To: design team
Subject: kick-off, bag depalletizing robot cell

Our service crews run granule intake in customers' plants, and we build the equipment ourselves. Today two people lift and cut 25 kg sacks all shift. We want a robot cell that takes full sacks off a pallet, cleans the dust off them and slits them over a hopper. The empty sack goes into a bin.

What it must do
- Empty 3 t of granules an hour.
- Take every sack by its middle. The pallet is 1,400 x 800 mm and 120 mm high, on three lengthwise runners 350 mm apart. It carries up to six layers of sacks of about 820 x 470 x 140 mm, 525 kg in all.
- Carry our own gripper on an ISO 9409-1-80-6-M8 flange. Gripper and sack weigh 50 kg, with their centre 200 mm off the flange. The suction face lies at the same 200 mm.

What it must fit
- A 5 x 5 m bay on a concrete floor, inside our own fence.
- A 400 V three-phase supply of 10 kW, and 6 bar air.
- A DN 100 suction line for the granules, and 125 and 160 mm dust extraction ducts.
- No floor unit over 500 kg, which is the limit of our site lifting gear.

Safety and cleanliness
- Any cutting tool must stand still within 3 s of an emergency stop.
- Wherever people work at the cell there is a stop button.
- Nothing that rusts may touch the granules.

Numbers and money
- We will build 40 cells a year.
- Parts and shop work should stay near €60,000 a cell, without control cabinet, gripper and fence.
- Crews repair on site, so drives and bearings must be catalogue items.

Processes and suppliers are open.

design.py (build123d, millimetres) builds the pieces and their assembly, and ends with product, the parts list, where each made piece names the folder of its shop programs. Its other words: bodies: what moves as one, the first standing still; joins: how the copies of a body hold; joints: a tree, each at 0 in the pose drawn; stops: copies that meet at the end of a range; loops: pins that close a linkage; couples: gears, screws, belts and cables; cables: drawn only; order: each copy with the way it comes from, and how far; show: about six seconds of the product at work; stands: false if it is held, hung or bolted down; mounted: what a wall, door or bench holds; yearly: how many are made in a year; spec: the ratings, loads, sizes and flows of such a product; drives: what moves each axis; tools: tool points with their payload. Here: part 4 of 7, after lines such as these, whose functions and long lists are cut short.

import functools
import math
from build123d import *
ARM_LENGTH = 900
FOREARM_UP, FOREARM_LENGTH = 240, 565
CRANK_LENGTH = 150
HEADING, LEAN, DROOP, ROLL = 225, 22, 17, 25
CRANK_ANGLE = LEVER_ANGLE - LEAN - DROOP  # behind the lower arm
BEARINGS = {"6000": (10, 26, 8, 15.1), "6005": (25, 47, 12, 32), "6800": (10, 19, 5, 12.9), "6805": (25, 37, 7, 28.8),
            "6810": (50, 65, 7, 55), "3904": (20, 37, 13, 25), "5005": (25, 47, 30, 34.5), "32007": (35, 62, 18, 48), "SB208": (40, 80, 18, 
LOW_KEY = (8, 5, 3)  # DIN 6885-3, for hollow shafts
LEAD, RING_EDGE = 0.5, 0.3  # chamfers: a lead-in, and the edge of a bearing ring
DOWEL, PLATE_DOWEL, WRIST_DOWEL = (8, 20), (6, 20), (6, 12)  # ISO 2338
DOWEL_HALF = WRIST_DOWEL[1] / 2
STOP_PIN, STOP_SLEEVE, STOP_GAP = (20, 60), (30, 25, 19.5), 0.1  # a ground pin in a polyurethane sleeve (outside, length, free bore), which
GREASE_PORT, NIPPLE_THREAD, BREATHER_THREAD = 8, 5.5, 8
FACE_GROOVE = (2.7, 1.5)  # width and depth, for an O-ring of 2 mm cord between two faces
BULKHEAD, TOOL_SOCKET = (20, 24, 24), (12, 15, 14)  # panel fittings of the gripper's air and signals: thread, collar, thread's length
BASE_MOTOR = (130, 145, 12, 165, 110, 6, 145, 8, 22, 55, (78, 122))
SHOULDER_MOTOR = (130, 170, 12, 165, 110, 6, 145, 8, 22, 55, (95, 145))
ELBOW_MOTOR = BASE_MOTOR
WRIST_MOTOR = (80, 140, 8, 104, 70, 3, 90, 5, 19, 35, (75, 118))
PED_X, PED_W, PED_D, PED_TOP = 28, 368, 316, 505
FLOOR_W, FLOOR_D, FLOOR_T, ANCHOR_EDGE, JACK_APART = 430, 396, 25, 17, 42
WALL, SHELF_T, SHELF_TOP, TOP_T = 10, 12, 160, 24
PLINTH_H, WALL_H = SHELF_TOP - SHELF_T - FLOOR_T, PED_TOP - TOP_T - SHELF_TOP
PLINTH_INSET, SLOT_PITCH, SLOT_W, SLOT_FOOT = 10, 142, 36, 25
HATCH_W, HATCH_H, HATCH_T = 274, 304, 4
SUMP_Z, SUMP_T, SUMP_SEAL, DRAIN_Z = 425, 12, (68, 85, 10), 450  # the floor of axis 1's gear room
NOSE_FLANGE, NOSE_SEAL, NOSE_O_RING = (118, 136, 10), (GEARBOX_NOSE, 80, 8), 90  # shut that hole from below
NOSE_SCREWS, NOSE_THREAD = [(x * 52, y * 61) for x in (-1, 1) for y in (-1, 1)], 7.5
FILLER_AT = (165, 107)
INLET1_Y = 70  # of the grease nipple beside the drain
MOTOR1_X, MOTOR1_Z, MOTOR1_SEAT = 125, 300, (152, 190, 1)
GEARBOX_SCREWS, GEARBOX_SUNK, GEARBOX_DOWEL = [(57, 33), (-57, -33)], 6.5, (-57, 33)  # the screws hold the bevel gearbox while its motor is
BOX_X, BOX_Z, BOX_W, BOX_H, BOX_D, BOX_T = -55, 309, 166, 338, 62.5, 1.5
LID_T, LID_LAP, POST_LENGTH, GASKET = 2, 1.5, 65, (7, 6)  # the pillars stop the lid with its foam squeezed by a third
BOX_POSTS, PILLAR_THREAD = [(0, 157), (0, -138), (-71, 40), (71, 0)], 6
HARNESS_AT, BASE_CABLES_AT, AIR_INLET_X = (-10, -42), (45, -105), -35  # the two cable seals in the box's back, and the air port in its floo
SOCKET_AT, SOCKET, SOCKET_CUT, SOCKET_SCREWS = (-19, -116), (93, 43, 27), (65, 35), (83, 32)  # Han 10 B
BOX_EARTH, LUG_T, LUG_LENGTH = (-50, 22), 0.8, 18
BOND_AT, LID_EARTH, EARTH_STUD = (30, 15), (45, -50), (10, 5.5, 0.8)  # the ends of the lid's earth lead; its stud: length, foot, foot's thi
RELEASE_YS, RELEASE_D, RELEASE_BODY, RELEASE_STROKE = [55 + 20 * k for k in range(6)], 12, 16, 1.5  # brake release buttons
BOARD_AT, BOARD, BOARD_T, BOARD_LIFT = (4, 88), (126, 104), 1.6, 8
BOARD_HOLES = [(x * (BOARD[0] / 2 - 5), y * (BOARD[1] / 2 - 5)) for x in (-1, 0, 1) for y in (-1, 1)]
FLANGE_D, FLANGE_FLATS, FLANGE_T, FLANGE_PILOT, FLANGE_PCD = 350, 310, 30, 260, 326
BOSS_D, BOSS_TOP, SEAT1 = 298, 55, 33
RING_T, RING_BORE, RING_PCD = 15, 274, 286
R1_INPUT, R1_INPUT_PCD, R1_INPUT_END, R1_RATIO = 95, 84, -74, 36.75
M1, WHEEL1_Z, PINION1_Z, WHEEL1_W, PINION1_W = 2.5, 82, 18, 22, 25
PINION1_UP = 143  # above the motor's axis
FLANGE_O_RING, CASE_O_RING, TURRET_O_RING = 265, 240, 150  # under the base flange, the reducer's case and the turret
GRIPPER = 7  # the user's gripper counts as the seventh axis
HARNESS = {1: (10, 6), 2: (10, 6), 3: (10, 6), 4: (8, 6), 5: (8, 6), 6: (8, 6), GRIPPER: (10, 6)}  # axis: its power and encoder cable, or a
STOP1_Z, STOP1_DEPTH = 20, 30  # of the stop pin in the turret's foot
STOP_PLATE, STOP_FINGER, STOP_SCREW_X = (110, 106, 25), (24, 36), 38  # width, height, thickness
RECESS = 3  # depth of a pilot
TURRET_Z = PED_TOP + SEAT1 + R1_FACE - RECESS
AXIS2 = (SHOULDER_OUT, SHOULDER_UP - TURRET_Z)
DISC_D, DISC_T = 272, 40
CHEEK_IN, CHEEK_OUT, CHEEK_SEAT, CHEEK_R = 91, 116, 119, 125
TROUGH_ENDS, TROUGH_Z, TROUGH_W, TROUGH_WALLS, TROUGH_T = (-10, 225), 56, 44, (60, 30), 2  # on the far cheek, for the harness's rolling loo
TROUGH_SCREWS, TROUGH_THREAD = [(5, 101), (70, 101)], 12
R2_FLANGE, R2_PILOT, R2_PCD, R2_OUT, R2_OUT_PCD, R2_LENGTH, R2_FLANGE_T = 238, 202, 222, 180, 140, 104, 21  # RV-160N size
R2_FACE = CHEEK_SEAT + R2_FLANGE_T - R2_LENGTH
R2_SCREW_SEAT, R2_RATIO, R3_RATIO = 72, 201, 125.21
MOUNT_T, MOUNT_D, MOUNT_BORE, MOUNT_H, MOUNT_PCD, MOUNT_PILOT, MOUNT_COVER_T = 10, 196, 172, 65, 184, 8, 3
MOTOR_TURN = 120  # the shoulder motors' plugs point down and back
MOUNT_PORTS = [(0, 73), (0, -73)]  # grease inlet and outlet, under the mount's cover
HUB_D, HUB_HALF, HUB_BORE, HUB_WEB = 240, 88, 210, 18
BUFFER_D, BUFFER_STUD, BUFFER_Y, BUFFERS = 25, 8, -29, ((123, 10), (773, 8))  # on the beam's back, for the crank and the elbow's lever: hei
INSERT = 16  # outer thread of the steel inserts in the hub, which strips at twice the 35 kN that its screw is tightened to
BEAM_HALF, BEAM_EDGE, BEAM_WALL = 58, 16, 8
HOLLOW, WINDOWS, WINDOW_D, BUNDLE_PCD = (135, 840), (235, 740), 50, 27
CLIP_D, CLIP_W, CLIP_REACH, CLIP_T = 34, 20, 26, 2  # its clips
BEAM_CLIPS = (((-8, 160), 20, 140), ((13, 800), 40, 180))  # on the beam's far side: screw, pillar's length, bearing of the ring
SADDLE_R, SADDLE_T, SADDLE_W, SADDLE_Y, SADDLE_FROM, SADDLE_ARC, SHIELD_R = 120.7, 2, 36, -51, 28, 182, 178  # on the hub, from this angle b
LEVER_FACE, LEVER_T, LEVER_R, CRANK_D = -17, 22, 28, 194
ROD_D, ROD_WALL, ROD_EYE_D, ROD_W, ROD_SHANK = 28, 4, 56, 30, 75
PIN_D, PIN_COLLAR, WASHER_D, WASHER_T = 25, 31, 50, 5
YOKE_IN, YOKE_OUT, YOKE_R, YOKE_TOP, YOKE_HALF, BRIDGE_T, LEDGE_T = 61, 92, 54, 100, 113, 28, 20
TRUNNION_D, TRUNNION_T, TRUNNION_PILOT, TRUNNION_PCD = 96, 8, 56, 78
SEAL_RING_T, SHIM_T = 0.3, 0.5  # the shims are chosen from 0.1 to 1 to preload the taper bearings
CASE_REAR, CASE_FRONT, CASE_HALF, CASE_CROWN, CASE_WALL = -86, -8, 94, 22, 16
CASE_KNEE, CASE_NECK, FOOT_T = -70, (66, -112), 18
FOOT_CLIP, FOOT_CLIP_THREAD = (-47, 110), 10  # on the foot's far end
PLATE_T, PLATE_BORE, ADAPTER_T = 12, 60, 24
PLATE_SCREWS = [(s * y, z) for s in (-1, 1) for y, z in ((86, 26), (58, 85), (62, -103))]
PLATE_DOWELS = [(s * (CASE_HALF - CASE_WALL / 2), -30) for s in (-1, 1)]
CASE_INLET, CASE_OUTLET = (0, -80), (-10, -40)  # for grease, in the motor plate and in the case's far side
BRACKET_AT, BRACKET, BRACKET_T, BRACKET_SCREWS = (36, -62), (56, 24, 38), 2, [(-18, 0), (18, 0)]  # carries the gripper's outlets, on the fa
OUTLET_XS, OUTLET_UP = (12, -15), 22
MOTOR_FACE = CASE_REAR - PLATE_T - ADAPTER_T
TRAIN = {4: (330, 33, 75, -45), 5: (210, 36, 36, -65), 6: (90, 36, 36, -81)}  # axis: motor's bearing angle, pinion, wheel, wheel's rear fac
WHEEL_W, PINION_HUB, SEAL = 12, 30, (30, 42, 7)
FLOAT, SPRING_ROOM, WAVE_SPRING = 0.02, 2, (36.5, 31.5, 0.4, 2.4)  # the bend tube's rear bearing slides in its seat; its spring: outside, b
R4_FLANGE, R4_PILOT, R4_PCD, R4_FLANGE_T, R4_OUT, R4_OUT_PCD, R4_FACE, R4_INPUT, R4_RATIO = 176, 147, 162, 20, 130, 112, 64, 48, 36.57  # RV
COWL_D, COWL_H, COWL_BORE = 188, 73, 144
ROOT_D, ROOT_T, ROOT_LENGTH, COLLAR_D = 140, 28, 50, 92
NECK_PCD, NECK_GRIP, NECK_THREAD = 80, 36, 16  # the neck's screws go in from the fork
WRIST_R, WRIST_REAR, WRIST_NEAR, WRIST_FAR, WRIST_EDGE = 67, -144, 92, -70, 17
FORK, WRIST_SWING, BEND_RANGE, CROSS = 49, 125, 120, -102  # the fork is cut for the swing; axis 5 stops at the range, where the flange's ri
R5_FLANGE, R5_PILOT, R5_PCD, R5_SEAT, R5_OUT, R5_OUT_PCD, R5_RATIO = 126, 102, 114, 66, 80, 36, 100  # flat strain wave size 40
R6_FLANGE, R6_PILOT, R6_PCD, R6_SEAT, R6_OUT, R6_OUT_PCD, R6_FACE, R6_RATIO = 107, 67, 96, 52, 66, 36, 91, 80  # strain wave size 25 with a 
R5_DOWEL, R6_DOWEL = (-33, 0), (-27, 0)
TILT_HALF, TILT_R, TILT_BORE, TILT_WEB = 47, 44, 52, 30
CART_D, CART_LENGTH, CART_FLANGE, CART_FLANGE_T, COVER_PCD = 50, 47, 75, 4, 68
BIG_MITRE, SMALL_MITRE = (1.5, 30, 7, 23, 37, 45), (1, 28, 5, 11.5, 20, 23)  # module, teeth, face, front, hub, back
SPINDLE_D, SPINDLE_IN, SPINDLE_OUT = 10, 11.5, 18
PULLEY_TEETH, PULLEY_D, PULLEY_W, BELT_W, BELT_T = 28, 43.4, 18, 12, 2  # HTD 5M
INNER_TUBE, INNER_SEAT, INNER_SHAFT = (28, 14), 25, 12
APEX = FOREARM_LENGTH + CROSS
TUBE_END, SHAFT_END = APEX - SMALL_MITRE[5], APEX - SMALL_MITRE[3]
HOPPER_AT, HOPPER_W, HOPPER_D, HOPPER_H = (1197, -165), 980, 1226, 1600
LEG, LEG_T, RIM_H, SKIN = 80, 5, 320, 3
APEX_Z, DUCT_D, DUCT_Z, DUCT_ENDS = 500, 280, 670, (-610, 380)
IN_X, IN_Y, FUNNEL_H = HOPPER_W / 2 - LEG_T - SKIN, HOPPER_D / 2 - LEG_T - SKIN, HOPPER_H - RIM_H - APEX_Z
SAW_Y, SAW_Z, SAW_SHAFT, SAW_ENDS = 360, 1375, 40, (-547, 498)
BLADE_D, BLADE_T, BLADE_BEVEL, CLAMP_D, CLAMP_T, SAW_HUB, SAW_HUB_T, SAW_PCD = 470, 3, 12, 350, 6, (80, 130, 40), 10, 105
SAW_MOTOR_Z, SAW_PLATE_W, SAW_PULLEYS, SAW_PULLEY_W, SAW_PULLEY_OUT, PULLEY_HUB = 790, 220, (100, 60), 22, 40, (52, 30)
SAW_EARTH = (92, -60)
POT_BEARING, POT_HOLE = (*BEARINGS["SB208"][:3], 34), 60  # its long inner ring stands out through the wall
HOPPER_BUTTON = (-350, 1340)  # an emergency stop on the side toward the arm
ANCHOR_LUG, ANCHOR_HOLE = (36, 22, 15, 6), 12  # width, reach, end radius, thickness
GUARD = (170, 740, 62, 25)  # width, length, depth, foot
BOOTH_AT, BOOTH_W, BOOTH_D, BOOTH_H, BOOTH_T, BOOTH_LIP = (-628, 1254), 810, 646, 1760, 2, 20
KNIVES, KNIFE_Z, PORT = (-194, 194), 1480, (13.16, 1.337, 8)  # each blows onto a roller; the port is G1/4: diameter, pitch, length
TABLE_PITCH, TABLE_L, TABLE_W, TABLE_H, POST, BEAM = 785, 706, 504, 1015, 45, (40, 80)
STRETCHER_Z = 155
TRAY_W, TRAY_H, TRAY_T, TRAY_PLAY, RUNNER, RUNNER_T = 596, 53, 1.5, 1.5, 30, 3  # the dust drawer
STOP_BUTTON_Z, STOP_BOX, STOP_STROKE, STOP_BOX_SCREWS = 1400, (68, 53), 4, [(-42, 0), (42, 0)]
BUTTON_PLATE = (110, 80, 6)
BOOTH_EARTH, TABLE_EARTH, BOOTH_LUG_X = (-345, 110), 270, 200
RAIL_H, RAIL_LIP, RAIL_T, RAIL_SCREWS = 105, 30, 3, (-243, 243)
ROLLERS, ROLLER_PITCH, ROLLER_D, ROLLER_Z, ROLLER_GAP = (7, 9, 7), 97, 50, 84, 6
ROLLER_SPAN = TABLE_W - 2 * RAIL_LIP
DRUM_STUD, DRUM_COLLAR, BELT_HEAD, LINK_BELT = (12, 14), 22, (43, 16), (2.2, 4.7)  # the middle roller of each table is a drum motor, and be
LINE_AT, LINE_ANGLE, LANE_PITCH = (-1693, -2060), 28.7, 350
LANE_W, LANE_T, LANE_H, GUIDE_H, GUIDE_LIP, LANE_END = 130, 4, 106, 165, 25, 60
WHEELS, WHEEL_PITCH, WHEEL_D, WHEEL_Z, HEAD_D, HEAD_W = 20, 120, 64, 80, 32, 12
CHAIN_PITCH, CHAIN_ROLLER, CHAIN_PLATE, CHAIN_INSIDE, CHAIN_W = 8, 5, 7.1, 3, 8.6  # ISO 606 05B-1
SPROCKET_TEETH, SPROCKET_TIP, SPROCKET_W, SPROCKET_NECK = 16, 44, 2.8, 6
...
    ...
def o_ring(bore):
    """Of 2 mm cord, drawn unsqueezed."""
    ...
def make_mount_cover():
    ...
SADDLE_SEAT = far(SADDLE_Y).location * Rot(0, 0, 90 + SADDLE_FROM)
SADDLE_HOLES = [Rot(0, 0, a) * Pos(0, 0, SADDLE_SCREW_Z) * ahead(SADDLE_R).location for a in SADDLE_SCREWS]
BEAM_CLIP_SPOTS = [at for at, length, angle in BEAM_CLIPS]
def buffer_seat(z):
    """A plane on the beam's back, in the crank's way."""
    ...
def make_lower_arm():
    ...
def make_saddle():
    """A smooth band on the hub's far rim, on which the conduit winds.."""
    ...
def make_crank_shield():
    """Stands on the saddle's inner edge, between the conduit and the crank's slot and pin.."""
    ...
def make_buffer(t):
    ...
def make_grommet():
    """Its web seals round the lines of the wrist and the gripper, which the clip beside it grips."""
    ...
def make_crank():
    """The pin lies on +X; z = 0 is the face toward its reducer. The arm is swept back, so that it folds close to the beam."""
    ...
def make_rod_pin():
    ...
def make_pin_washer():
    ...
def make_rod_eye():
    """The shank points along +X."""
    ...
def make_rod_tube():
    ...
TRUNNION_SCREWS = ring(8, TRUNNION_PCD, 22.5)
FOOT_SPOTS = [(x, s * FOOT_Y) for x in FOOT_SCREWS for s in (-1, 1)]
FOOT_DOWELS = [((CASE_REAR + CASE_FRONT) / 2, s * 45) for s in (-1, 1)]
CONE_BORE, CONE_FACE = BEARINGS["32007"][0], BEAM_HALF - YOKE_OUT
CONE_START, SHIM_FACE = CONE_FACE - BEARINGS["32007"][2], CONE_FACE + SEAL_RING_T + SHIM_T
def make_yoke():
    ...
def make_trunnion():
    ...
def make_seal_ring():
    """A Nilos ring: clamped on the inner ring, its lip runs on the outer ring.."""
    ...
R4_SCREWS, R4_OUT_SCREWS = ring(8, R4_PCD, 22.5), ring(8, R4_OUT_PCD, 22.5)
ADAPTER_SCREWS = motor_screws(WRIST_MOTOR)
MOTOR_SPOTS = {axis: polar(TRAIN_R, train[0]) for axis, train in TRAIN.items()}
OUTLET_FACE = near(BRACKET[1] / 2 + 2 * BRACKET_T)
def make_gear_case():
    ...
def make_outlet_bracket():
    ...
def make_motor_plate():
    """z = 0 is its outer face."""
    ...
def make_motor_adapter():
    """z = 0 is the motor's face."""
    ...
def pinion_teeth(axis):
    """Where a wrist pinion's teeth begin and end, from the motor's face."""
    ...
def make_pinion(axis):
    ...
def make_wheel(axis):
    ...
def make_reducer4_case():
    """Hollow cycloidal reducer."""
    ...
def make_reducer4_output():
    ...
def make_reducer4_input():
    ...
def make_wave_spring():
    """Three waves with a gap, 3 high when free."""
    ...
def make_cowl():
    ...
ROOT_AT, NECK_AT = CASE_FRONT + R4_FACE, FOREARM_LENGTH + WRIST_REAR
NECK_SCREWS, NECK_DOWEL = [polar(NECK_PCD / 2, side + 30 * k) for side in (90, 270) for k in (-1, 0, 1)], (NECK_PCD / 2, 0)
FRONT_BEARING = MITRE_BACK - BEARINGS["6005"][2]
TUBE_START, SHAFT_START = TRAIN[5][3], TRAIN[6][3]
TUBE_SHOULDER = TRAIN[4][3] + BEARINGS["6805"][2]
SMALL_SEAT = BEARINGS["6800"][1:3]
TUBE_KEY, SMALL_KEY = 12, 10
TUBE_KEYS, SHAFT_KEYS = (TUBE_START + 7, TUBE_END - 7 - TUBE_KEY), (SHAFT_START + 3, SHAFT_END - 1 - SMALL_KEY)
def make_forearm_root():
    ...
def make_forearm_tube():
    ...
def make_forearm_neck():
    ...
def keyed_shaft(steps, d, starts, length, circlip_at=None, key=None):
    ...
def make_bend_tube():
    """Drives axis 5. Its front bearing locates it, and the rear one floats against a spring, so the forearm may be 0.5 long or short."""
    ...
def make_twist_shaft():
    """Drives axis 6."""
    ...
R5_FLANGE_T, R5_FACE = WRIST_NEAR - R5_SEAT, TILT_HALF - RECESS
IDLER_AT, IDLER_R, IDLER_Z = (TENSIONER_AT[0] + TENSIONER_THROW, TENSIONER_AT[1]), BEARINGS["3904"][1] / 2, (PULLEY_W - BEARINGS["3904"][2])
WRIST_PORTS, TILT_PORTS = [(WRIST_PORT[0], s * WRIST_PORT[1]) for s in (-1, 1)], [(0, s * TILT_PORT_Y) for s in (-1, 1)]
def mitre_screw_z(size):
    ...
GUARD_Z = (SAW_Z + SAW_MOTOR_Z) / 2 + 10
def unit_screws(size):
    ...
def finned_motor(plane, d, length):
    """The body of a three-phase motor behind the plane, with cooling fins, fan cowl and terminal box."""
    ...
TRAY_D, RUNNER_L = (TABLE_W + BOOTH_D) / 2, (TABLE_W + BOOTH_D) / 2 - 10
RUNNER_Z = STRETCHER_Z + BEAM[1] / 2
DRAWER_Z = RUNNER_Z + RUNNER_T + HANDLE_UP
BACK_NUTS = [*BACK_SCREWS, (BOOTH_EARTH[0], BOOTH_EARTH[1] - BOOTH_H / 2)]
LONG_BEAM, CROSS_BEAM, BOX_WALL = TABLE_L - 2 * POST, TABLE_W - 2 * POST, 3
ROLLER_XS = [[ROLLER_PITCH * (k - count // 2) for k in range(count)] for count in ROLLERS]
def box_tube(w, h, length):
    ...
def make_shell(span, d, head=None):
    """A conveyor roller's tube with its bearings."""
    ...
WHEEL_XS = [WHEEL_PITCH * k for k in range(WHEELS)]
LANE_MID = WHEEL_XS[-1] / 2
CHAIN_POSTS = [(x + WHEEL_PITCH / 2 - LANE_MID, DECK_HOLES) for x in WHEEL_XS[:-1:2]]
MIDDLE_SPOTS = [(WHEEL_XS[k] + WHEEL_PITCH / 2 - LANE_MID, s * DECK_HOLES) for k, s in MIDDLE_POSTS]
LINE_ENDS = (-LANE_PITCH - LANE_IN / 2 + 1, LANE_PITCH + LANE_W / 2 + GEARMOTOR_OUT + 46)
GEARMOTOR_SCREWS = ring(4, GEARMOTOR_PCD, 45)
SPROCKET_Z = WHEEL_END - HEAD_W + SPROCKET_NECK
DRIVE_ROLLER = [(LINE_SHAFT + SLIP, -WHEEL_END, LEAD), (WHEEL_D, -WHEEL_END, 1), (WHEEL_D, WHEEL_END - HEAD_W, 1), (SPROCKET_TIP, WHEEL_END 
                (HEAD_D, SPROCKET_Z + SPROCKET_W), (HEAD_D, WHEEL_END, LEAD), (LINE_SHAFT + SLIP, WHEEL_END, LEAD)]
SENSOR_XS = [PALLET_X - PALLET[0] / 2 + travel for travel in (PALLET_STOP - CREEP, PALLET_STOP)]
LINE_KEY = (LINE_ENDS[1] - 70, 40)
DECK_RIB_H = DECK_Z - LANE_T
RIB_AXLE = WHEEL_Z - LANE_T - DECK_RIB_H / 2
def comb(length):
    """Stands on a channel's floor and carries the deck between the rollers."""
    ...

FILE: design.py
def make_chain_guard():
    """The rib beside a chain. It runs on round both end sprockets, so that rib, floor, wall and deck box the chain in."""
    t, (longer, lean), half = DECK_RIB_T, END_NOTCH, LANE_MID + COVER_END - 2 * DECK_RIB_T
    with BuildPart() as part:
        with BuildSketch():
            add(comb(2 * half))
            for e in (-1, 1):
                with Locations((e * (LANE_MID + longer / 2), RIB_AXLE)):
                    SlotCenterToCenter(longer, RIB_NOTCH, mode=Mode.SUBTRACT)
                with Locations(*[Pos(e * (LANE_MID + x), RIB_AXLE) * Rot(0, 0, 90 + e * lean) for x in (0, longer)]):
                    Rectangle(RIB_NOTCH, RIB_NOTCH, align=(Align.MIN, Align.CENTER), mode=Mode.SUBTRACT)
                with Locations((e * (LANE_MID + GEARMOTOR_SCREWS[2][0]), RIB_AXLE + GEARMOTOR_SCREWS[2][1])):
                    Circle(4, mode=Mode.SUBTRACT)  # for the driver
        extrude(amount=t)
        for angle in (0, 180):
            fold(edge(angle, half), DECK_RIB_H / 2, t, t, 90, LANE_IN / 2 - LANE_T - DECK_RIB_Y - 1.5 * t)
    return part.part


def make_deck_post():
    """Welded into a hole of its channel's floor, flush below."""
    with BuildPart() as part:
        turn(tube(DECK_POST_D, 0, 0, DECK_Z))
        tap(top(DECK_Z), [(0, 0)], 6, DECK_THREAD)
    return part.part


def make_end_stop():
    """Welded across the end of a guide wall and its floor."""
    (leg, height, t), (x, z), outer = END_STOP, END_BUFFER_AT, LANE_W / 2
    tip, chin = x - BUFFER_D / 2 - 1.5, 2 * z - height
    with BuildPart() as part:
        extrude(outline([(outer - leg, 0), (outer, 0, 2 * LANE_T), (outer, height), (tip, height, 6), (tip, chin, 6), (outer - leg, chin - (outer - leg - tip), 20)]), t)
        drill(top(t), [END_BUFFER_AT], 6, t)
    return part.part


POST_VENT = 20 - STOP_POST_H / 2


def make_stop_post():
    with BuildPart() as part:
        add(box_tube(POST, POST, STOP_POST_H))
        drill(far(-POST / 2), [(0, POST_VENT)], 5, BOX_WALL)
    return part.part


def make_post_foot():
    return plate(*POST_FOOT, [([(x * POST_ANCHORS / 2, y * POST_ANCHORS / 2) for x in (-1, 1) for y in (-1, 1)], ANCHOR_HOLE)])


def make_pallet_sensor():
    """A photo-eye, flush with the guide."""
    d, thread, length = SENSOR
    return turned([(0, 0), (d, 0, LEAD), (d, thread), (12, thread), (12, length), (0, length)])


def make_line_shaft():
    with BuildPart() as part:
        add(keyed_shaft(tube(LINE_SHAFT, 0, *LINE_ENDS), LINE_SHAFT, LINE_KEY[:1], LINE_KEY[1]))
        drill(far(-LINE_SHAFT / 2), [(0, k * LANE_PITCH) for k in (-1, 0, 1)], ROLLER_PIN[0], LINE_SHAFT)
    return part.part


def cut_sprocket():
    """Cuts the seats of the chain's rollers into the rim on a roller's head."""
    gap = lobe([(CHAIN_R + 3, -4.5), (CHAIN_R + 3, 4.5)], (CHAIN_R, 0), 0.51 * CHAIN_ROLLER)
    with BuildSketch(top(SPROCKET_Z)) as gaps:
        with PolarLocations(0, SPROCKET_TEETH):
            add(gap)
    extrude(gaps.sketch, SPROCKET_W, mode=Mode.SUBTRACT)


def make_drive_roller():
    with BuildPart() as part:
        turn(DRIVE_ROLLER)
        turn(tube(WHEEL_D, HEAD_D, SPROCKET_Z - SPROCKET_NECK, SPROCKET_Z), mode=Mode.SUBTRACT)
        cut_sprocket()
        drill(ahead(WHEEL_D / 2), [(0, 0)], ROLLER_PIN[0], WHEEL_D)
    return part.part


def make_driven_roller():
    with BuildPart() as part:
        add(make_shell(LANE_IN, WHEEL_D, (HEAD_D, HEAD_W)))
        turn(tube(SPROCKET_TIP, HEAD_D, SPROCKET_Z, SPROCKET_Z + SPROCKET_W))
        cut_sprocket()
    return part.part


def make_chain():
    """z = 0 is its middle. The link plates are drawn as two bands."""
    length, r = WHEEL_XS[-1], CHAIN_R - CHAIN_PLATE / 2
    runs = [(x, s * CHAIN_R) for x in range(0, length + 1, CHAIN_PITCH) for s in (-1, 1)]
    ends = [(x + length * (x > 0), y) for x, y in ring(SPROCKET_TEETH, 2 * CHAIN_R) if abs(x) > 1]
    plates = band(r, r, length, CHAIN_PLATE, (CHAIN_W - CHAIN_INSIDE) / 2)
    with BuildPart() as part:
        with Locations((0, 0, -CHAIN_W / 2), (0, 0, CHAIN_INSIDE / 2)):
            add(plates)
        drill(top(CHAIN_INSIDE / 2), runs + ends, CHAIN_ROLLER, CHAIN_INSIDE, Mode.ADD)
    return part.part


def make_gearmotor():
    """Worm gearmotor, size 50, on an output flange, with a spring brake under its fan cowl; z = 0 lies on the wall, Y is down and the motor lies along +X."""
    with BuildPart() as part:
        turn(tube(90, 0, 0, GEARMOTOR_OUT))
        with BuildSketch(top(GEARMOTOR_OUT - 46)):
            with Locations((0, -12)):
                RectangleRounded(120, 144, 14)
        extrude(amount=92)
        face = Plane((70, -50, GEARMOTOR_OUT), (0, 0, 1), (-1, 0, 0))
        drill(face.offset(12), [(0, 0)], 120, 14, Mode.ADD)
        finned_motor(face, 130, 260)
        drill(under(0), GEARMOTOR_SCREWS, 8, 16)
        turn([(0, 0), (40.1, 0), (40.1, GEARMOTOR_OUT - 12), (76.1, GEARMOTOR_OUT - 12), (76.1, GEARMOTOR_OUT + 12), (40.1, GEARMOTOR_OUT + 12), (40.1, GEARMOTOR_OUT + 46), (0, GEARMOTOR_OUT + 46)], mode=Mode.SUBTRACT)
    return part.part


def make_gearmotor_output():
    low, high = GEARMOTOR_OUT - 46, GEARMOTOR_OUT + 46
    with BuildPart() as part:
        turn([(LINE_SHAFT, low), (40, low), (40, GEARMOTOR_OUT - 11.95), (76, GEARMOTOR_OUT - 11.95), (76, GEARMOTOR_OUT + 11.95), (40, GEARMOTOR_OUT + 11.95), (40, high), (LINE_SHAFT, high)])
        keyway(LINE_SHAFT, low, high)
    return part.part


def make_pallet():
    """A plastic pallet on three runners."""
    length, width, height = PALLET
    with BuildPart() as part:
        with BuildSketch():
            RectangleRounded(length, width, 30)
        extrude(amount=height)
        for s in (-1, 1):
            window(far(-width / 2), (s * 335, 55), 430, 70, width, 15)
            for k in range(-2, 3):
                for y in (-width / 2, width / 2 - 12):
                    window(far(y), (s * 335 + 80 * k, 105), 72, 18, 12, 2)
            block(-length / 2, length / 2, s * LANE_PITCH / 2 - 120, s * LANE_PITCH / 2 + 120, 0, 90, Mode.SUBTRACT)
    return part.part


def pillow(span, height, taper, seam):
    """A sack's section: flat where the stack presses it, and drawn in to a seam at each end."""
    with BuildSketch() as shape:
        with BuildLine():
            for x in (-1, 1):
                Line((x * span / 2, -seam / 2), (x * span / 2, seam / 2))
                Line((taper - span / 2, x * height / 2), (span / 2 - taper, x * height / 2))
                for y in (-1, 1):
                    TangentArc((x * (span / 2 - taper), y * height / 2), (x * span / 2, y * seam / 2), tangent=(x, 0))
        make_face()
    return shape.face()


def make_bag():
    """A filled sack."""
    length, width, height = BAG
    with BuildPart() as part:
        extrude(Pos(0, 0, height / 2) * far(0).location * pillow(length, height, 140, 8), width / 2 + 1, both=True)
        extrude(Pos(0, 0, height / 2) * ahead(0).location * pillow(width, height + 2, 100, 10), length / 2 + 1, both=True, mode=Mode.INTERSECT)
    return part.part


# ================================================================ where everything stands
def on(frame, plane, spots, lift=0.0):
    return [frame * plane.location * Pos(x, y, lift) for x, y in spots]


def up(z):
    return Pos(0, 0, z)


def spun(angle):
    return Rot(0, 0, angle)


def in_groove(face):
    """Where an O-ring lies on the floor of its groove in this face."""
    return face * up(1 - FACE_GROOVE[1])


def untwisted(route, end):
    """Places along a bundle of cables that comes by this route of (point, direction) to the end's place."""
    places = [end]
    for point, toward in route[::-1]:
        plane, toward = Plane(places[0]), Vector(toward).normalized()
        between = (plane.z_dir + toward).normalized()
        places.insert(0, Plane(point, plane.x_dir - between * 2 * plane.x_dir.dot(between), toward).location)
    return places


HERE, FLIP = Location(), Rot(180, 0, 0)
PEDESTAL = Pos(PED_X, 0, 0)
HATCH = PEDESTAL * up(WALL_Z) * ahead(PED_W / 2 - HATCH_T).location
BOX = Pos(BOX_X, 0, BOX_Z) * far(-PED_D / 2).location
SOCKETS = [BOX * behind(-BOX_W / 2).location * Pos(-y, SOCKET_Z) for y in SOCKET_AT]
RELEASES = [BOX * behind(-BOX_W / 2).location * Pos(-y, SOCKET_Z) for y in RELEASE_YS]
BOARD_PLACE = BOX * Pos(*BOARD_AT, BOX_T + BOARD_LIFT)
AIR_INLET, BOX_GROMMET = BOX * far(-BOX_H / 2).location * Pos(AIR_INLET_X, SOCKET_Z), BOX * Pos(*BASE_CABLES_AT, BOX_T)
LID_STUD = BOX * Pos(*LID_EARTH, LID_Z) * FLIP * spun(90)
LID_BOND = [BOX * Pos(*BOND_AT, BOX_T) * spun(-90), LID_STUD * up(EARTH_STUD[2])]
# The harness is gripped in the front wall and in the turret, and lies free between them in a loop of over a metre. It is laid with axis 1 at mid-range, so it twists 160 degrees a metre at most
HARNESS_LOOP = untwisted([((BOX_X + HARNESS_AT[0], WALL - PED_D / 2, BOX_Z + HARNESS_AT[1]), BACK), ((-90, -30, 235), (-0.1, 1, -0.4)), ((-60, 85, 200), (1, 1, -0.1)), ((60, 105, 195), (1, -0.2, 0)),
                          ((130, 30, 195), FRONT), ((70, -35, 198), (-1, 0, 0.1)), ((5, -10, 260), (-0.3, 0.3, 1))], up(340))
GEARBOX = Pos(MOTOR1_X, 0, MOTOR1_Z)
NOSE = Pos(MOTOR1_X, 0, SUMP_Z - NOSE_FLANGE[2])
MOTOR1 = GEARBOX * near(MOTOR1_SEAT[2] - PED_D / 2).location * spun(90)
PINION1_PLACE = GEARBOX * up(PINION1_UP) * spun(meshed(0, 0, WHEEL1_Z, PINION1_Z))
BASE = up(PED_TOP)
STOP_PLACE = BASE * spun(180) * far(-FLANGE_FLATS / 2).location
REDUCER1 = BASE * up(SEAT1)
WHEEL1_PLACE = REDUCER1 * up(R1_INPUT_END + RECESS - WHEEL1_W)
TURRET = up(TURRET_Z) * spun(HEADING)
STOP_PINS = [TURRET * far(-DISC_D / 2).location * Pos(0, STOP1_Z, -STOP1_DEPTH), TURRET * far(CHEEK_OUT).location * Pos(*STOP2_AT)]
STOP_SLEEVES = [STOP_PINS[0] * up(STOP_PIN[1] - STOP_SLEEVE[1] - 1), STOP_PINS[1] * up(CHEEK_OUT - CHEEK_IN + 1)]
SHOULDER = TURRET * Pos(AXIS2[0], 0, AXIS2[1])
ARM = SHOULDER * Rot(0, -LEAN, 0)
CRANK = ARM * Rot(0, -90 - CRANK_ANGLE, 0) * near(LEVER_FACE - LEVER_T).location
DRIVES = [SHOULDER * near(R2_FACE).location * spun(MOTOR_TURN), SHOULDER * far(-R2_FACE).location * spun(-MOTOR_TURN)]
OUTPUTS = [ARM * near(R2_FACE).location, CRANK * under(RECESS).location]
MOUNTS = [drive * up(R2_LENGTH) for drive in DRIVES]
SHOULDER_MOTORS = [mount * under(MOUNT_T).location for mount in MOUNTS]
ROD = ARM * Pos(-CRANK_LENGTH * sin(CRANK_ANGLE), 0, CRANK_LENGTH * cos(CRANK_ANGLE))
EYES = [ROD * up(z) * near(0).location * spun(a) for z, a in ((0, -90), (ARM_LENGTH, 90))]
PINS = [eye * up(LEVER_FACE) for eye in EYES]
ROD_BEARINGS = [eye * up(-ROD_W / 2) for eye in EYES]
PIN_ENDS = [place for eye in EYES for place in (eye * up(ROD_W / 2), eye * under(LEVER_FACE - LEVER_T).location)]
ELBOW = ARM * up(ARM_LENGTH) * Rot(0, LEAN + DROOP, 0)
TRUNNIONS = [ELBOW * near(YOKE_OUT).location, ELBOW * far(-YOKE_OUT).location]
ELBOW_BEARINGS = [trunnion * up(CONE_START) for trunnion in TRUNNIONS]
SADDLE, GROMMETS = ARM * SADDLE_SEAT, on(ARM, far(-BEAM_HALF), [(0, z) for z in WINDOWS])
CLIP_PILLARS, TROUGH_SEATS = on(ARM, far(-BEAM_HALF), BEAM_CLIP_SPOTS), on(TURRET, near(TROUGH_T - CHEEK_IN), [(x, -z) for x, z in TROUGH_SCREWS])
CLIPS = [TROUGH_SEATS[0] * spun(90), *[foot * up(length) * spun(angle) for foot, (at, length, angle) in zip(CLIP_PILLARS, BEAM_CLIPS)], *on(ELBOW, far(-YOKE_HALF), [FOOT_CLIP])]
CASE = ELBOW * up(FOREARM_UP) * Plane.YZ.location
BRACKET_PLACE = CASE * behind(-CASE_HALF).location * Pos(*BRACKET_AT)
OUTLETS = on(BRACKET_PLACE, OUTLET_FACE, [(x, -OUTLET_UP) for x in OUTLET_XS])
FOREARM = CASE * spun(ROLL)
REDUCER4 = CASE * up(CASE_FRONT)
WRIST_MOTORS = [CASE * Pos(*MOTOR_SPOTS[axis], MOTOR_FACE) * spun(plugs) for axis, plugs in ((4, 270), (5, 180), (6, 180))]
ROTORS = [CASE * Pos(*MOTOR_SPOTS[axis], MOTOR_FACE) * spun(meshed(bearing, 0 if axis == 4 else ROLL, wheel, pinion)) for axis, (bearing, pinion, wheel, face) in TRAIN.items()]
PINION_ENDS = [rotor * up(pinion_teeth(axis)[1]) for axis, rotor in zip(TRAIN, ROTORS)]
WRIST = ELBOW * Pos(FOREARM_LENGTH, 0, FOREARM_UP) * Rot(ROLL, 0, 0)
COVERS = [WRIST * near(WRIST_NEAR).location, WRIST * far(WRIST_FAR).location]
CARTRIDGES = [COVERS[0] * Pos(CROSS, 0, -CART_LENGTH) * spun(180), COVERS[1] * Pos(CROSS, 0, -CART_LENGTH) * spun(180), COVERS[1] * up(-CART_LENGTH)]
SPINDLE_GEARS = (BIG_MITRE, SMALL_MITRE, SMALL_MITRE)
SPINDLES = [cartridge * spun(180 / size[1]) for cartridge, size in zip(CARTRIDGES, SPINDLE_GEARS)]
SPINDLE_BEARINGS = [cartridge * up(z) for cartridge in CARTRIDGES for z in (0, CART_LENGTH - BEARINGS["6000"][2])]
SHAFT_BEARINGS = [FOREARM * up(z) for z in (TUBE_START, TUBE_END - SMALL_SEAT[1])]
REDUCER5 = WRIST * near(R5_SEAT).location
REDUCER6 = WRIST * ahead(R6_SEAT).location
FOREARM_MITRE, HAND_MITRE = FOREARM * up(APEX) * FLIP, REDUCER6 * up(-R6_SEAT)
SPINDLE_MITRES = [spindle * up(-size[5]) for spindle, size in zip(SPINDLES, SPINDLE_GEARS)]
PULLEYS = [*[spindle * up(CART_LENGTH + PULLEY_W) * FLIP for spindle in SPINDLES[:2]], SPINDLES[2] * up(CART_LENGTH), REDUCER5 * up(R5_FLANGE_T)]
TENSIONERS = [cover * Pos(*IDLER_AT) for cover in COVERS]
HUBS = [(FOREARM_MITRE, INNER_SEAT, mitre_screw_z(BIG_MITRE)), *[(place, SPINDLE_D, mitre_screw_z(size)) for place, size in zip([FOREARM_MITRE, *SPINDLE_MITRES, HAND_MITRE], [SMALL_MITRE, *SPINDLE_GEARS, SMALL_MITRE])],
        *[(pulley, SPINDLE_D, PULLEY_W / 2) for pulley in PULLEYS]]
TOOL = WRIST * ahead(R6_FACE - RECESS).location
TILT_BEARING = WRIST * near(-TILT_HALF).location
WRIST_DOWELS = [place * Pos(*at, -DOWEL_HALF) for place, at in ((FOREARM * up(NECK_AT), NECK_DOWEL), (WRIST * near(R5_FACE).location, R5_DOWEL), (TOOL * up(RECESS), R6_DOWEL))]
NIPPLES = [*[mount * Pos(*MOUNT_PORTS[0], MOUNT_T) for mount in MOUNTS], CASE * Pos(*CASE_INLET, CASE_REAR - PLATE_T) * FLIP, *on(PEDESTAL, behind(HATCH_T - PED_W / 2), [(-INLET1_Y, DRAIN_Z)])]
GREASE_PLUGS = [*[mount * Pos(*MOUNT_PORTS[1], MOUNT_T) for mount in MOUNTS], *on(CASE, behind(-CASE_HALF), [CASE_OUTLET]), *on(WRIST, under(-WRIST_R), WRIST_PORTS), *on(WRIST, under(1 - TILT_R), TILT_PORTS)]

HOPPER, CORNERS = Pos(*HOPPER_AT, 0), ((-1, -1), (1, -1), (1, 1), (-1, 1))
RIM = HOPPER * up(HOPPER_H - RIM_H / 2)
SAW = HOPPER * Pos(0, SAW_Y, SAW_Z) * Plane.YZ.location
DISC = SAW * up(-CLAMP_T - BLADE_T / 2)
SAW_UNITS, POT_PLACE, POT_INSERT = [SAW * under(-IN_X - SKIN).location * spun(-90)], SAW * under(IN_X).location, SAW * up(IN_X - POT_BEARING[2]) * spun(90)
SEAL_PLATE_PLACE = SAW * up(-IN_X)
DUCT = HOPPER * up(DUCT_Z)
SAW_MOTOR = HOPPER * Pos(0, SAW_Y, SAW_MOTOR_Z) * behind(-IN_X - SKIN).location
SAW_PULLEY_PLACES = [SAW_MOTOR * Pos(0, rise, SAW_PULLEY_OUT) for rise in (SAW_Z - SAW_MOTOR_Z, 0)]
GUARD_PLACE = SAW_MOTOR * Pos(0, GUARD_Z - SAW_MOTOR_Z, 6 + GUARD[2]) * Rot(0, 180, 0)
BOOTH = Pos(*BOOTH_AT, 0)
BOOTH_BACK = BOOTH * up(BOOTH_H / 2) * far(BOOTH_D / 2).location
DOORS = [BOOTH * spun(a) * ahead(BOOTH_W / 2 - BOOTH_T).location for a in (0, 180)]
KNIFE_PLACES = [BOOTH_BACK * Pos(x, KNIFE_Z - BOOTH_H / 2, BOOTH_T) for x in KNIVES]
TABLES = [BOOTH * Pos(k * TABLE_PITCH, 0, 0) for k in (-1, 0, 1)]
TABLE_SIDES = [table * spun(a) for table in TABLES for a in (0, 180)]
TOP_BEAMS = [side * Pos(0, (TABLE_W - POST) / 2, TABLE_H - BEAM[1] / 2) * Plane.YZ.location for side in TABLE_SIDES]
STRETCHERS = [side * Pos(0, (TABLE_W - POST) / 2, STRETCHER_Z) * Plane.YZ.location for side in TABLE_SIDES]
POSTS = [side * Pos(x * (TABLE_L - POST) / 2, (TABLE_W - POST) / 2) for side in TABLE_SIDES for x in (-1, 1)]
ANCHOR_LUGS = [*[Pos(post.position) * Pos(0, POST / 2) for post in POSTS], *[HOPPER * Pos(x * (HOPPER_W - LEG) / 2, y * HOPPER_D / 2 + LEG_T * (y < 0)) for x, y in CORNERS],
               *[BOOTH * Pos(x * BOOTH_LUG_X, y * BOOTH_D / 2 + BOOTH_T * (y < 0)) for x, y in CORNERS]]
RUNNERS = [BOOTH * Pos(0, (RUNNER_L - TABLE_W) / 2, RUNNER_Z) * spun(a) * Pos(-TRAY_W / 2 - TRAY_PLAY - RUNNER_T, 0) * far(0).location for a in (0, 180)]
DRAWER_FACE = BOOTH * up(DRAWER_Z) * near(BOOTH_D / 2).location
RAILS = [side * up(TABLE_H + RAIL_H / 2) * far(-ROLLER_SPAN / 2).location for side in TABLE_SIDES]
BEDS = [table * up(TABLE_H + ROLLER_Z) for table in TABLES]
TABLE_ROLLERS = [bed * Pos(x, 0) * near(0).location for bed, xs in zip(BEDS, ROLLER_XS) for x in xs if x]
DRUMS = [bed * near(0).location for bed in BEDS]
LINK_BELTS = [bed * Pos(x, 0) * far(ROLLER_GAP + BELT_HEAD[1] - 2 - 7 * (k % 2) - ROLLER_SPAN / 2).location for bed, xs in zip(BEDS, ROLLER_XS) for k, x in enumerate(xs[:-1])]
LINE = Pos(*LINE_AT, 0) * spun(LINE_ANGLE)
LANES = [LINE * Pos(LANE_MID, k * LANE_PITCH, 0) for k in (-1, 0, 1)]
LANE_ROLLERS = [[lane * Pos(x - LANE_MID, 0, WHEEL_Z) * side.location for x in WHEEL_XS] for lane, side in zip(LANES, (far(0), near(0), near(0)))]
CHAIN_LANES = [LANES[0] * spun(180), LANES[2]]  # with the chain at +Y
DECK_POSTS = [*on(CHAIN_LANES[0], top(0), CHAIN_POSTS), *on(LANES[1], top(0), MIDDLE_SPOTS), *on(CHAIN_LANES[1], top(0), CHAIN_POSTS)]
RIBS = [lane * up(LANE_T + DECK_RIB_H / 2) * spun(a) * far(DECK_RIB_T / 2 - DECK_RIB_Y).location for lane in (CHAIN_LANES[0], LANES[1], CHAIN_LANES[1]) for a in (0, 180)]
END_STOPS = [LANES[0] * behind(LANE_L / 2 + END_STOP[2]).location, LANES[2] * ahead(LANE_L / 2).location]

END_BUFFERS = [END_STOPS[0] * Pos(*END_BUFFER_AT, END_STOP[2]), END_STOPS[1] * Pos(*END_BUFFER_AT) * FLIP]
STOP_POST = LINE * Pos(*STOP_POST_AT, POST_FOOT[2])
BUTTON_PLATES = [STOP_POST * up(STOP_POST_H), HOPPER * Pos(0, *HOPPER_BUTTON) * behind(-IN_X - SKIN).location]
STOP_BUTTONS = [BOOTH * up(STOP_BUTTON_Z) * near(BOOTH_D / 2).location, *[place * up(BUTTON_PLATE[2]) for place in BUTTON_PLATES]]
DRIVEN, IDLERS = LANE_ROLLERS[0][1:] + LANE_ROLLERS[2][1:], LANE_ROLLERS[1][1:]
DRIVE_ROLLERS = [lane[0] * spun(a) for lane, a in zip(LANE_ROLLERS, (90, -90, -90))]
GUIDE_STRIPS = [lane * spun(a) * far(LANE_IN / 2).location * Pos(0, STRIP_Z) for lane, a in ((LANES[0], 180), (LANES[2], 0))]
LINE_SHAFT_PLACE = LINE * up(WHEEL_Z) * near(0).location
LINE_UNITS = [LINE * up(WHEEL_Z) * side.location * spun(a) for side, a in ((near(LANE_W / 2 - LANE_PITCH), -90), (far(-LANE_W / 2), 90), (far(LANE_PITCH - LANE_W / 2), 90))]
GEARMOTOR = LINE_SHAFT_PLACE * up(LANE_PITCH + LANE_W / 2)
FAR_GUIDE = LINE * near(LANE_PITCH + LANE_W / 2).location
SENSORS = [FAR_GUIDE * Pos(x, -SENSOR_Z, -LANE_T) for x in SENSOR_XS]
EARTHS = [BOX * Pos(*BOX_EARTH, BOX_T) * spun(-90), SAW_MOTOR * Pos(*SAW_EARTH) * FLIP * spun(90), FAR_GUIDE * Pos(LINE_EARTH[0], -LINE_EARTH[1]), BOOTH_BACK * Pos(*BACK_NUTS[-1]) * FLIP * spun(90),
          *[stretcher * ahead(BEAM[0] / 2).location * Pos(0, TABLE_EARTH) * spun(180) for stretcher in STRETCHERS[::2]]]
PALLET_PLACE = LINE * Pos(PALLET_X, 0, WHEEL_Z + WHEEL_D / 2)
LAYER = [[Pos(x * (BAG[0] / 2 + 4), y * (BAG[1] / 2 + 4)) for x in (-1, 1) for y in (-1, 1)], [Pos(x * (BAG[1] + 35), -25) * spun(90) for x in (-1, 0, 1)]]
BAGS = [PALLET_PLACE * up(PALLET[2] + k * BAG[2]) * place for k in range(LAYERS) for place in LAYER[k % 2]]


def both_ends(rollers, reach):
    return [roller * end * up(reach) for roller in rollers for end in (HERE, FLIP)]


def on_units(units, size, plane):
    return [place for unit in units for place in on(unit, plane, unit_screws(size))]


def times(places, piece):
    return [place * piece for place in places]


if __name__ == "__main__":
    assembly = Compound(children=[
        PEDESTAL * make_floor_plate(),  # Floor plate-1
        *times([PEDESTAL * up(FLOOR_T + PLINTH_H / 2) * spun(a) * far(WALL - PED_D / 2).location for a in (0, 180)], make_plinth_face()),  # Plinth face
        *times([PEDESTAL * up(FLOOR_T + PLINTH_H / 2) * spun(a) * ahead(PED_W / 2 - PLINTH_INSET - WALL).location for a in (0, 180)], make_plinth_side()),  # Plinth side
        PEDESTAL * up(SHELF_TOP - SHELF_T) * make_shelf(),  # Shelf-1
        *times([PEDESTAL * Pos(*SHELF_HOLE, SHELF_TOP), BOX_GROMMET], make_shelf_grommet()),  # Shelf grommet
        PEDESTAL * up(WALL_Z) * far(WALL - PED_D / 2).location * make_front_wall(),  # Front wall-1
        PEDESTAL * up(WALL_Z) * far(PED_D / 2).location * make_back_wall(),  # Back wall-1
        PEDESTAL * up(WALL_Z) * ahead(HATCH_T - PED_W / 2).location * make_side_wall(),  # Side wall-1
        HATCH * up(-WALL) * make_hatch_wall(),  # Hatch wall-1
        HATCH * make_hatch(),  # Hatch-1
        *times(on(HATCH, top(HATCH_T), HATCH_SCREWS), button(6, 12)),  # Hatch screw
        up(SUMP_Z) * make_sump_floor(),  # Sump floor-1
        up(SUMP_Z + SUMP_T - SUMP_SEAL[2]) * lip_seal(*SUMP_SEAL),  # Sleeve seal-1
        up(PED_TOP - TOP_T) * make_top_plate(),  # Top plate-1
        in_groove(BASE) * o_ring(FLANGE_O_RING),  # Flange O-ring-1
        *times([BASE * Pos(*FILLER_AT), PEDESTAL * up(DRAIN_Z) * behind(HATCH_T - PED_W / 2).location], make_filler_plug()),  # Filler plug
        BOX * make_box(),  # Connector box-1
        *times(on(BOX, top(BOX_T), BOX_POSTS), spacer(5, 8, POST_LENGTH, 7, 10)),  # Lid pillar
        BOX * up(LID_Z) * make_box_lid(),  # Box lid-1
        BOX * up(LID_Z - GASKET[1]) * make_lid_gasket(),  # Lid gasket-1
        *times(on(BOX, top(LID_Z + LID_T), BOX_POSTS), turned(tube(10, 5.3, 0, 1))),  # Lid washer
        *times(on(BOX, top(LID_Z + LID_T + 1), BOX_POSTS), button(5, 10)),  # Lid screw
        LID_STUD * make_earth_stud(),  # Earth stud-1
        LID_BOND[1] * up(LUG_T) * thin_nut(4, 7, 3.2),  # Earth nut-1
        *times(EARTHS + LID_BOND, make_earth_lug()),  # Earth lug
        *times([lug * up(LUG_T) for lug in (EARTHS[0], LID_BOND[0])], cap(4, 8)),  # Box earth screw
        *times([earth * up(LUG_T) for earth in EARTHS[1:]], cap(4, 6)),  # Earth screw
        SOCKETS[0] * make_socket(),  # Power socket-1
        SOCKETS[1] * make_socket(),  # Signal socket-1
        *times([place for socket in SOCKETS for place in on(socket, top(4), SOCKET_SPOTS)], cap(4, 8)),  # Socket screw
        *times([place for socket in SOCKETS for place in on(socket, under(-BOX_T), SOCKET_SPOTS)], make_clinch_nut()),  # Clinch nut
        *times(RELEASES, make_release_body()),  # Release button
        *times(RELEASES, make_release_cap()),  # Release cap
        *times([release * up(-BOX_T) * FLIP for release in RELEASES], thin_nut(RELEASE_D, 14, 3)),  # Release nut
        *times([AIR_INLET, OUTLETS[0]], panel_fitting(BULKHEAD, HARNESS[GRIPPER][0] + 0.2)),  # Air bulkhead
        *times([AIR_INLET * up(-BOX_T) * FLIP, OUTLETS[0] * up(-BRACKET_T) * FLIP], thin_nut(BULKHEAD[0], 24, 5)),  # Bulkhead nut
        *times(on(BOARD_PLACE, top(-BOARD_LIFT), BOARD_HOLES), spacer(3, 5.5, BOARD_LIFT, 6, 6)),  # Board pillar
        BOARD_PLACE * make_brake_board(),  # Brake board-1
        *times(on(BOARD_PLACE, top(BOARD_T), BOARD_HOLES), cap(3, 6)),  # Board screw
        MOTOR1 * make_motor(BASE_MOTOR),  # Base motor-1
        MOTOR1 * make_rotor(BASE_MOTOR),  # Base rotor-1
        *times(on(MOTOR1, under(-BASE_MOTOR[2]), motor_screws(BASE_MOTOR)), cap(8, 35)),  # Base motor screw
        GEARBOX * make_gearbox_case(),  # Bevel gearbox-1
        *times(on(GEARBOX, far(GEARBOX_SUNK - PED_D / 2), GEARBOX_SCREWS), cap(5, 12)),  # Gearbox screw
        GEARBOX * far(12 - GEARBOX_FACE).location * Pos(*GEARBOX_DOWEL) * dowel(*DOWEL),  # Gearbox dowel-1
        NOSE * make_nose_flange(),  # Nose flange-1
        NOSE * up(NOSE_FLANGE[2] - NOSE_SEAL[2]) * lip_seal(*NOSE_SEAL),  # Nose seal-1
        in_groove(NOSE * up(NOSE_FLANGE[2]) * FLIP) * o_ring(NOSE_O_RING),  # Nose O-ring-1
        *times(on(NOSE, under(0), NOSE_SCREWS), button(5, 16)),  # Nose screw
        GEARBOX * far(0).location * spun(90) * make_gearbox_input(),  # Bevel input-1
        PINION1_PLACE * up(-PINION1_UP) * make_gearbox_output(),  # Bevel output-1
        PINION1_PLACE * make_base_pinion(),  # Base pinion-1
        *times([PINION1_PLACE * up(PINION1_W), *PINION_ENDS], make_end_washer()),  # End washer
        PINION1_PLACE * up(PINION1_W + 3) * cap(6, 16),  # Base pinion screw-1
        BASE * make_base_flange(),  # Base flange-1
        *times(on(BASE, top(FLANGE_T - 10), FLANGE_SCREWS), cap(10, 35)),  # Flange screw
        STOP_PLACE * make_stop_plate(),  # Stop plate-1
        *times(on(STOP_PLACE, top(STOP_PLATE[2]), STOP_SCREWS), cap(12, 45)),  # Stop screw
        BASE * up(BOSS_TOP) * make_dust_ring(),  # Dust ring-1
        *times(on(BASE, top(BOSS_TOP + RING_T - 5), RING_SCREWS), cap(5, 20)),  # Ring screw
        in_groove(REDUCER1) * o_ring(CASE_O_RING),  # Case O-ring-1
        REDUCER1 * make_reducer1_case(),  # Base reducer case-1
        REDUCER1 * spun(HEADING) * make_reducer1_output(),  # Base reducer output-1
        REDUCER1 * make_reducer1_input(),  # Base reducer input-1
        *times(on(BASE, under(6), R1_SCREWS), cap(10, 45)),  # Base reducer screw
        WHEEL1_PLACE * make_base_wheel(),  # Base wheel-1
        *times(on(WHEEL1_PLACE, under(10), WHEEL1_SCREWS), cap(6, 20)),  # Wheel screw
        TURRET * make_turret(),  # Turret-1
        in_groove(TURRET * up(RECESS) * FLIP) * o_ring(TURRET_O_RING),  # Turret O-ring-1
        TURRET * Pos(*BREATHER_AT, DISC_T) * make_breather(),  # Breather-1
        TURRET * Pos(TROUGH_X, TROUGH_W / 2 - CHEEK_IN, TROUGH_Z) * make_cable_trough(),  # Cable trough-1
        *times([TROUGH_SEATS[0] * up(CLIP_T), TROUGH_SEATS[1]], button(6, 12)),  # Trough screw
        *times(on(REDUCER1 * spun(HEADING), under(R1_SCREW_SEAT), R1_OUT_SCREWS), cap(12, 70)),  # Turret screw
        TURRET * up(RECESS) * make_cable_sleeve(),  # Cable sleeve-1
        *times([TURRET * up(DISC_T), HARNESS_LOOP[0]], make_harness_clamp()),  # Harness clamp
        *times(STOP_PINS, make_stop_pin()),  # Stop pin
        *times(STOP_SLEEVES, make_stop_sleeve()),  # Stop sleeve
        *times(DRIVES, make_reducer2_case()),  # Shoulder reducer case
        *times(OUTPUTS, make_reducer2_output()),  # Shoulder reducer output
        *times(DRIVES, make_reducer2_input()),  # Shoulder reducer input
        *times([place for output in OUTPUTS for place in on(output, top(R2_SCREW_SEAT), R2_OUT_SCREWS)], cap(12, 90)),  # Output screw
        *times(MOUNTS, make_motor_mount()),  # Motor mount
        *times([mount * up(SEAL_GROOVE[1] + SEAL_GROOVE[2] / 2) for mount in MOUNTS], o_ring(SEAL_GROOVE[0])),  # Mount seal
        *times([mount * up(MOUNT_T - MOTOR_STEP[1] + 1) for mount in MOUNTS], o_ring(SHOULDER_MOTOR[4])),  # Motor seal
        *times([place for mount in MOUNTS for place in on(mount, top(MOUNT_T), R2_SCREWS)], cap(8, 45)),  # Mount screw
        SHOULDER_MOTORS[0] * make_motor(SHOULDER_MOTOR),  # Shoulder motor-1
        SHOULDER_MOTORS[0] * make_rotor(SHOULDER_MOTOR),  # Shoulder rotor-1
        SHOULDER_MOTORS[1] * make_motor(ELBOW_MOTOR),  # Elbow motor-1
        SHOULDER_MOTORS[1] * make_rotor(ELBOW_MOTOR),  # Elbow rotor-1
        *times([place for motor in SHOULDER_MOTORS for place in on(motor, under(-SHOULDER_MOTOR[2]), motor_screws(SHOULDER_MOTOR))], cap(8, 20)),  # Shoulder motor screw
        *times([mount * up(MOUNT_H) for mount in MOUNTS], make_mount_cover()),  # Mount cover
        *times([place for mount in MOUNTS for place in on(mount, top(MOUNT_H + MOUNT_COVER_T), MOUNT_SCREWS)], button(4, 10)),  # Mount cover screw
        *times(NIPPLES, make_nipple()),  # Grease nipple
        *times(GREASE_PLUGS, grub(GREASE_PORT, 8)),  # Grease plug
        ARM * make_lower_arm(),  # Lower arm-1
        *times(on(ARM, near(R2_FACE), R2_OUT_SCREWS), turned(tube(INSERT, 12, HUB_WEB - R2_FACE, 0))),  # Thread insert
        ARM * buffer_seat(BUFFERS[0][0]).location * make_buffer(BUFFERS[0][1]),  # Crank buffer-1
        ARM * buffer_seat(BUFFERS[1][0]).location * make_buffer(BUFFERS[1][1]),  # Lever buffer-1
        *times(GROMMETS, make_grommet()),  # Grommet
        SADDLE * make_saddle(),  # Saddle-1
        SADDLE * make_crank_shield(),  # Crank shield-1
        *times([SADDLE * hole * up(SADDLE_T) for hole in SADDLE_HOLES], button(5, 10)),  # Saddle screw
        CLIP_PILLARS[0] * spacer(6, 10, BEAM_CLIPS[0][1], BEAM_WALL, 10),  # Short pillar-1
        CLIP_PILLARS[1] * spacer(6, 10, BEAM_CLIPS[1][1], BEAM_WALL, 10),  # Long pillar-1
        *times(CLIPS, make_clip()),  # Conduit clip
        *times([clip * up(CLIP_T) for clip in CLIPS[1:]], button(6, 10)),  # Clip screw
        CRANK * make_crank(),  # Crank-1
        *times(EYES, make_rod_eye()),  # Rod eye
        ROD * up(ROD_SHANK) * make_rod_tube(),  # Rod tube-1
        *times(PINS, make_rod_pin()),  # Rod pin
        *times(ROD_BEARINGS, roller_rings("5005", 2)[0]),  # Rod bearing inner
        *times(ROD_BEARINGS, roller_rings("5005", 2)[1]),  # Rod bearing outer
        *times(PIN_ENDS, make_pin_washer()),  # Pin washer
        *times([end * up(WASHER_T) for end in PIN_ENDS], button(8, 16)),  # Pin screw
        ELBOW * make_yoke(),  # Yoke-1
        *times(TRUNNIONS, make_trunnion()),  # Trunnion
        *times([place for trunnion in TRUNNIONS for place in on(trunnion, top(TRUNNION_T - 3), TRUNNION_SCREWS)], button(6, 16)),  # Trunnion screw
        *times(ELBOW_BEARINGS, roller_rings("32007", 1)[0]),  # Elbow bearing inner
        *times(ELBOW_BEARINGS, roller_rings("32007", 1)[1]),  # Elbow bearing outer
        *times([trunnion * up(CONE_FACE) for trunnion in TRUNNIONS], make_seal_ring()),  # Seal ring
        *times([trunnion * up(SHIM_FACE - SHIM_T) for trunnion in TRUNNIONS], turned(tube(45, CONE_BORE + 0.1, 0, SHIM_T))),  # Shim
        *times(on(ELBOW, top(YOKE_TOP - 12), FOOT_DOWELS), dowel(*DOWEL)),  # Dowel
        CASE * make_gear_case(),  # Gear case-1
        *times(on(ELBOW, top(YOKE_TOP + FOOT_T), FOOT_SPOTS), cap(8, 35)),  # Foot screw
        BRACKET_PLACE * make_outlet_bracket(),  # Outlet bracket-1
        *times(on(BRACKET_PLACE, top(BRACKET_T), BRACKET_SCREWS), button(5, 10)),  # Bracket screw
        OUTLETS[1] * panel_fitting(TOOL_SOCKET, HARNESS[GRIPPER][1] + 0.2),  # Tool socket-1
        OUTLETS[1] * up(-BRACKET_T) * FLIP * thin_nut(TOOL_SOCKET[0], 15, 3),  # Tool socket nut-1
        *times(on(CASE, top(CASE_REAR - PLATE_DOWEL[1] / 2), PLATE_DOWELS), dowel(*PLATE_DOWEL)),  # Plate dowel
        CASE * up(CASE_REAR - PLATE_T) * make_motor_plate(),  # Motor plate-1
        *times(on(CASE, under(CASE_REAR - PLATE_T + 6.5), [(x, -y) for x, y in PLATE_SCREWS]), cap(6, 16)),  # Plate screw
        *times(WRIST_MOTORS, make_motor_adapter()),  # Motor adapter
        *times([motor * up(ADAPTER_T + RECESS - SEAL[2]) for motor in WRIST_MOTORS], lip_seal(*SEAL)),  # Lip seal
        *times(WRIST_MOTORS, make_motor(WRIST_MOTOR, "shield")),  # Wrist motor shield
        *times(WRIST_MOTORS, make_motor(WRIST_MOTOR, "body")),  # Wrist motor
        *times(ROTORS, make_rotor(WRIST_MOTOR)),  # Wrist rotor
        *times([place for motor in WRIST_MOTORS for place in on(motor, under(-WRIST_MOTOR[2]), ADAPTER_SCREWS)], cap(5, 40)),  # Wrist motor screw
        ROTORS[0] * make_pinion(4),  # Roll pinion-1
        ROTORS[1] * make_pinion(5),  # Bend pinion-1
        ROTORS[2] * make_pinion(6),  # Twist pinion-1
        PINION_ENDS[0] * up(3) * cap(6, 70),  # Roll pinion screw-1
        PINION_ENDS[1] * up(3) * cap(6, 50),  # Bend pinion screw-1
        PINION_ENDS[2] * up(3) * cap(6, 35),  # Twist pinion screw-1
        CASE * up(TRAIN[4][3]) * make_wheel(4),  # Roll wheel-1
        FOREARM * up(TRAIN[5][3]) * make_wheel(5),  # Bend wheel-1
        FOREARM * up(TRAIN[6][3]) * make_wheel(6),  # Twist wheel-1
        CASE * up(TRAIN[4][3]) * make_circlip(R4_INPUT),  # Roll circlip-1
        FOREARM * up(TUBE_START) * make_circlip(INNER_SEAT),  # Tube circlip-1
        FOREARM * up(SHAFT_START) * make_circlip(SPINDLE_D),  # Shaft circlip-1
        REDUCER4 * make_reducer4_case(),  # Roll reducer case-1
        REDUCER4 * spun(ROLL) * make_reducer4_output(),  # Roll reducer output-1
        REDUCER4 * make_reducer4_input(),  # Roll reducer input-1
        REDUCER4 * make_cowl(),  # Cowl-1
        *times(on(REDUCER4, top(COWL_H - 12), R4_SCREWS), cap(6, 70)),  # Cowl screw
        FOREARM * up(ROOT_AT) * make_forearm_root(),  # Forearm root-1
        *times(on(FOREARM, top(ROOT_AT + ROOT_T - 8), R4_OUT_SCREWS), cap(8, 35)),  # Root screw
        FOREARM * up(ROOT_AT + ROOT_LENGTH) * make_forearm_tube(),  # Forearm tube-1
        FOREARM * up(NECK_AT) * make_forearm_neck(),  # Forearm neck-1
        *times(on(FOREARM, top(NECK_AT + NECK_GRIP), NECK_SCREWS), cap(8, 50)),  # Neck screw
        *times(WRIST_DOWELS, dowel(*WRIST_DOWEL)),  # Wrist dowel
        FOREARM * make_bend_tube(),  # Bend tube-1
        *times([FOREARM * up(z) for z in TUBE_KEYS], make_key(INNER_SEAT, TUBE_KEY, LOW_KEY)),  # Tube key
        FOREARM * up(TRAIN[4][3]) * inner_ring("6805"),  # Rear bearing inner-1
        FOREARM * up(TRAIN[4][3]) * outer_ring("6805"),  # Rear bearing outer-1

        CASE * up(TUBE_SHOULDER + SPRING_ROOM / 2) * make_wave_spring(),  # Wave spring-1
        FOREARM * up(FRONT_BEARING) * inner_ring("6005"),  # Front bearing inner-1
        FOREARM * up(FRONT_BEARING) * outer_ring("6005"),  # Front bearing outer-1
        FOREARM * make_twist_shaft(),  # Twist shaft-1
        *times(SHAFT_BEARINGS, inner_ring("6800")),  # Shaft bearing inner
        *times(SHAFT_BEARINGS, outer_ring("6800")),  # Shaft bearing outer
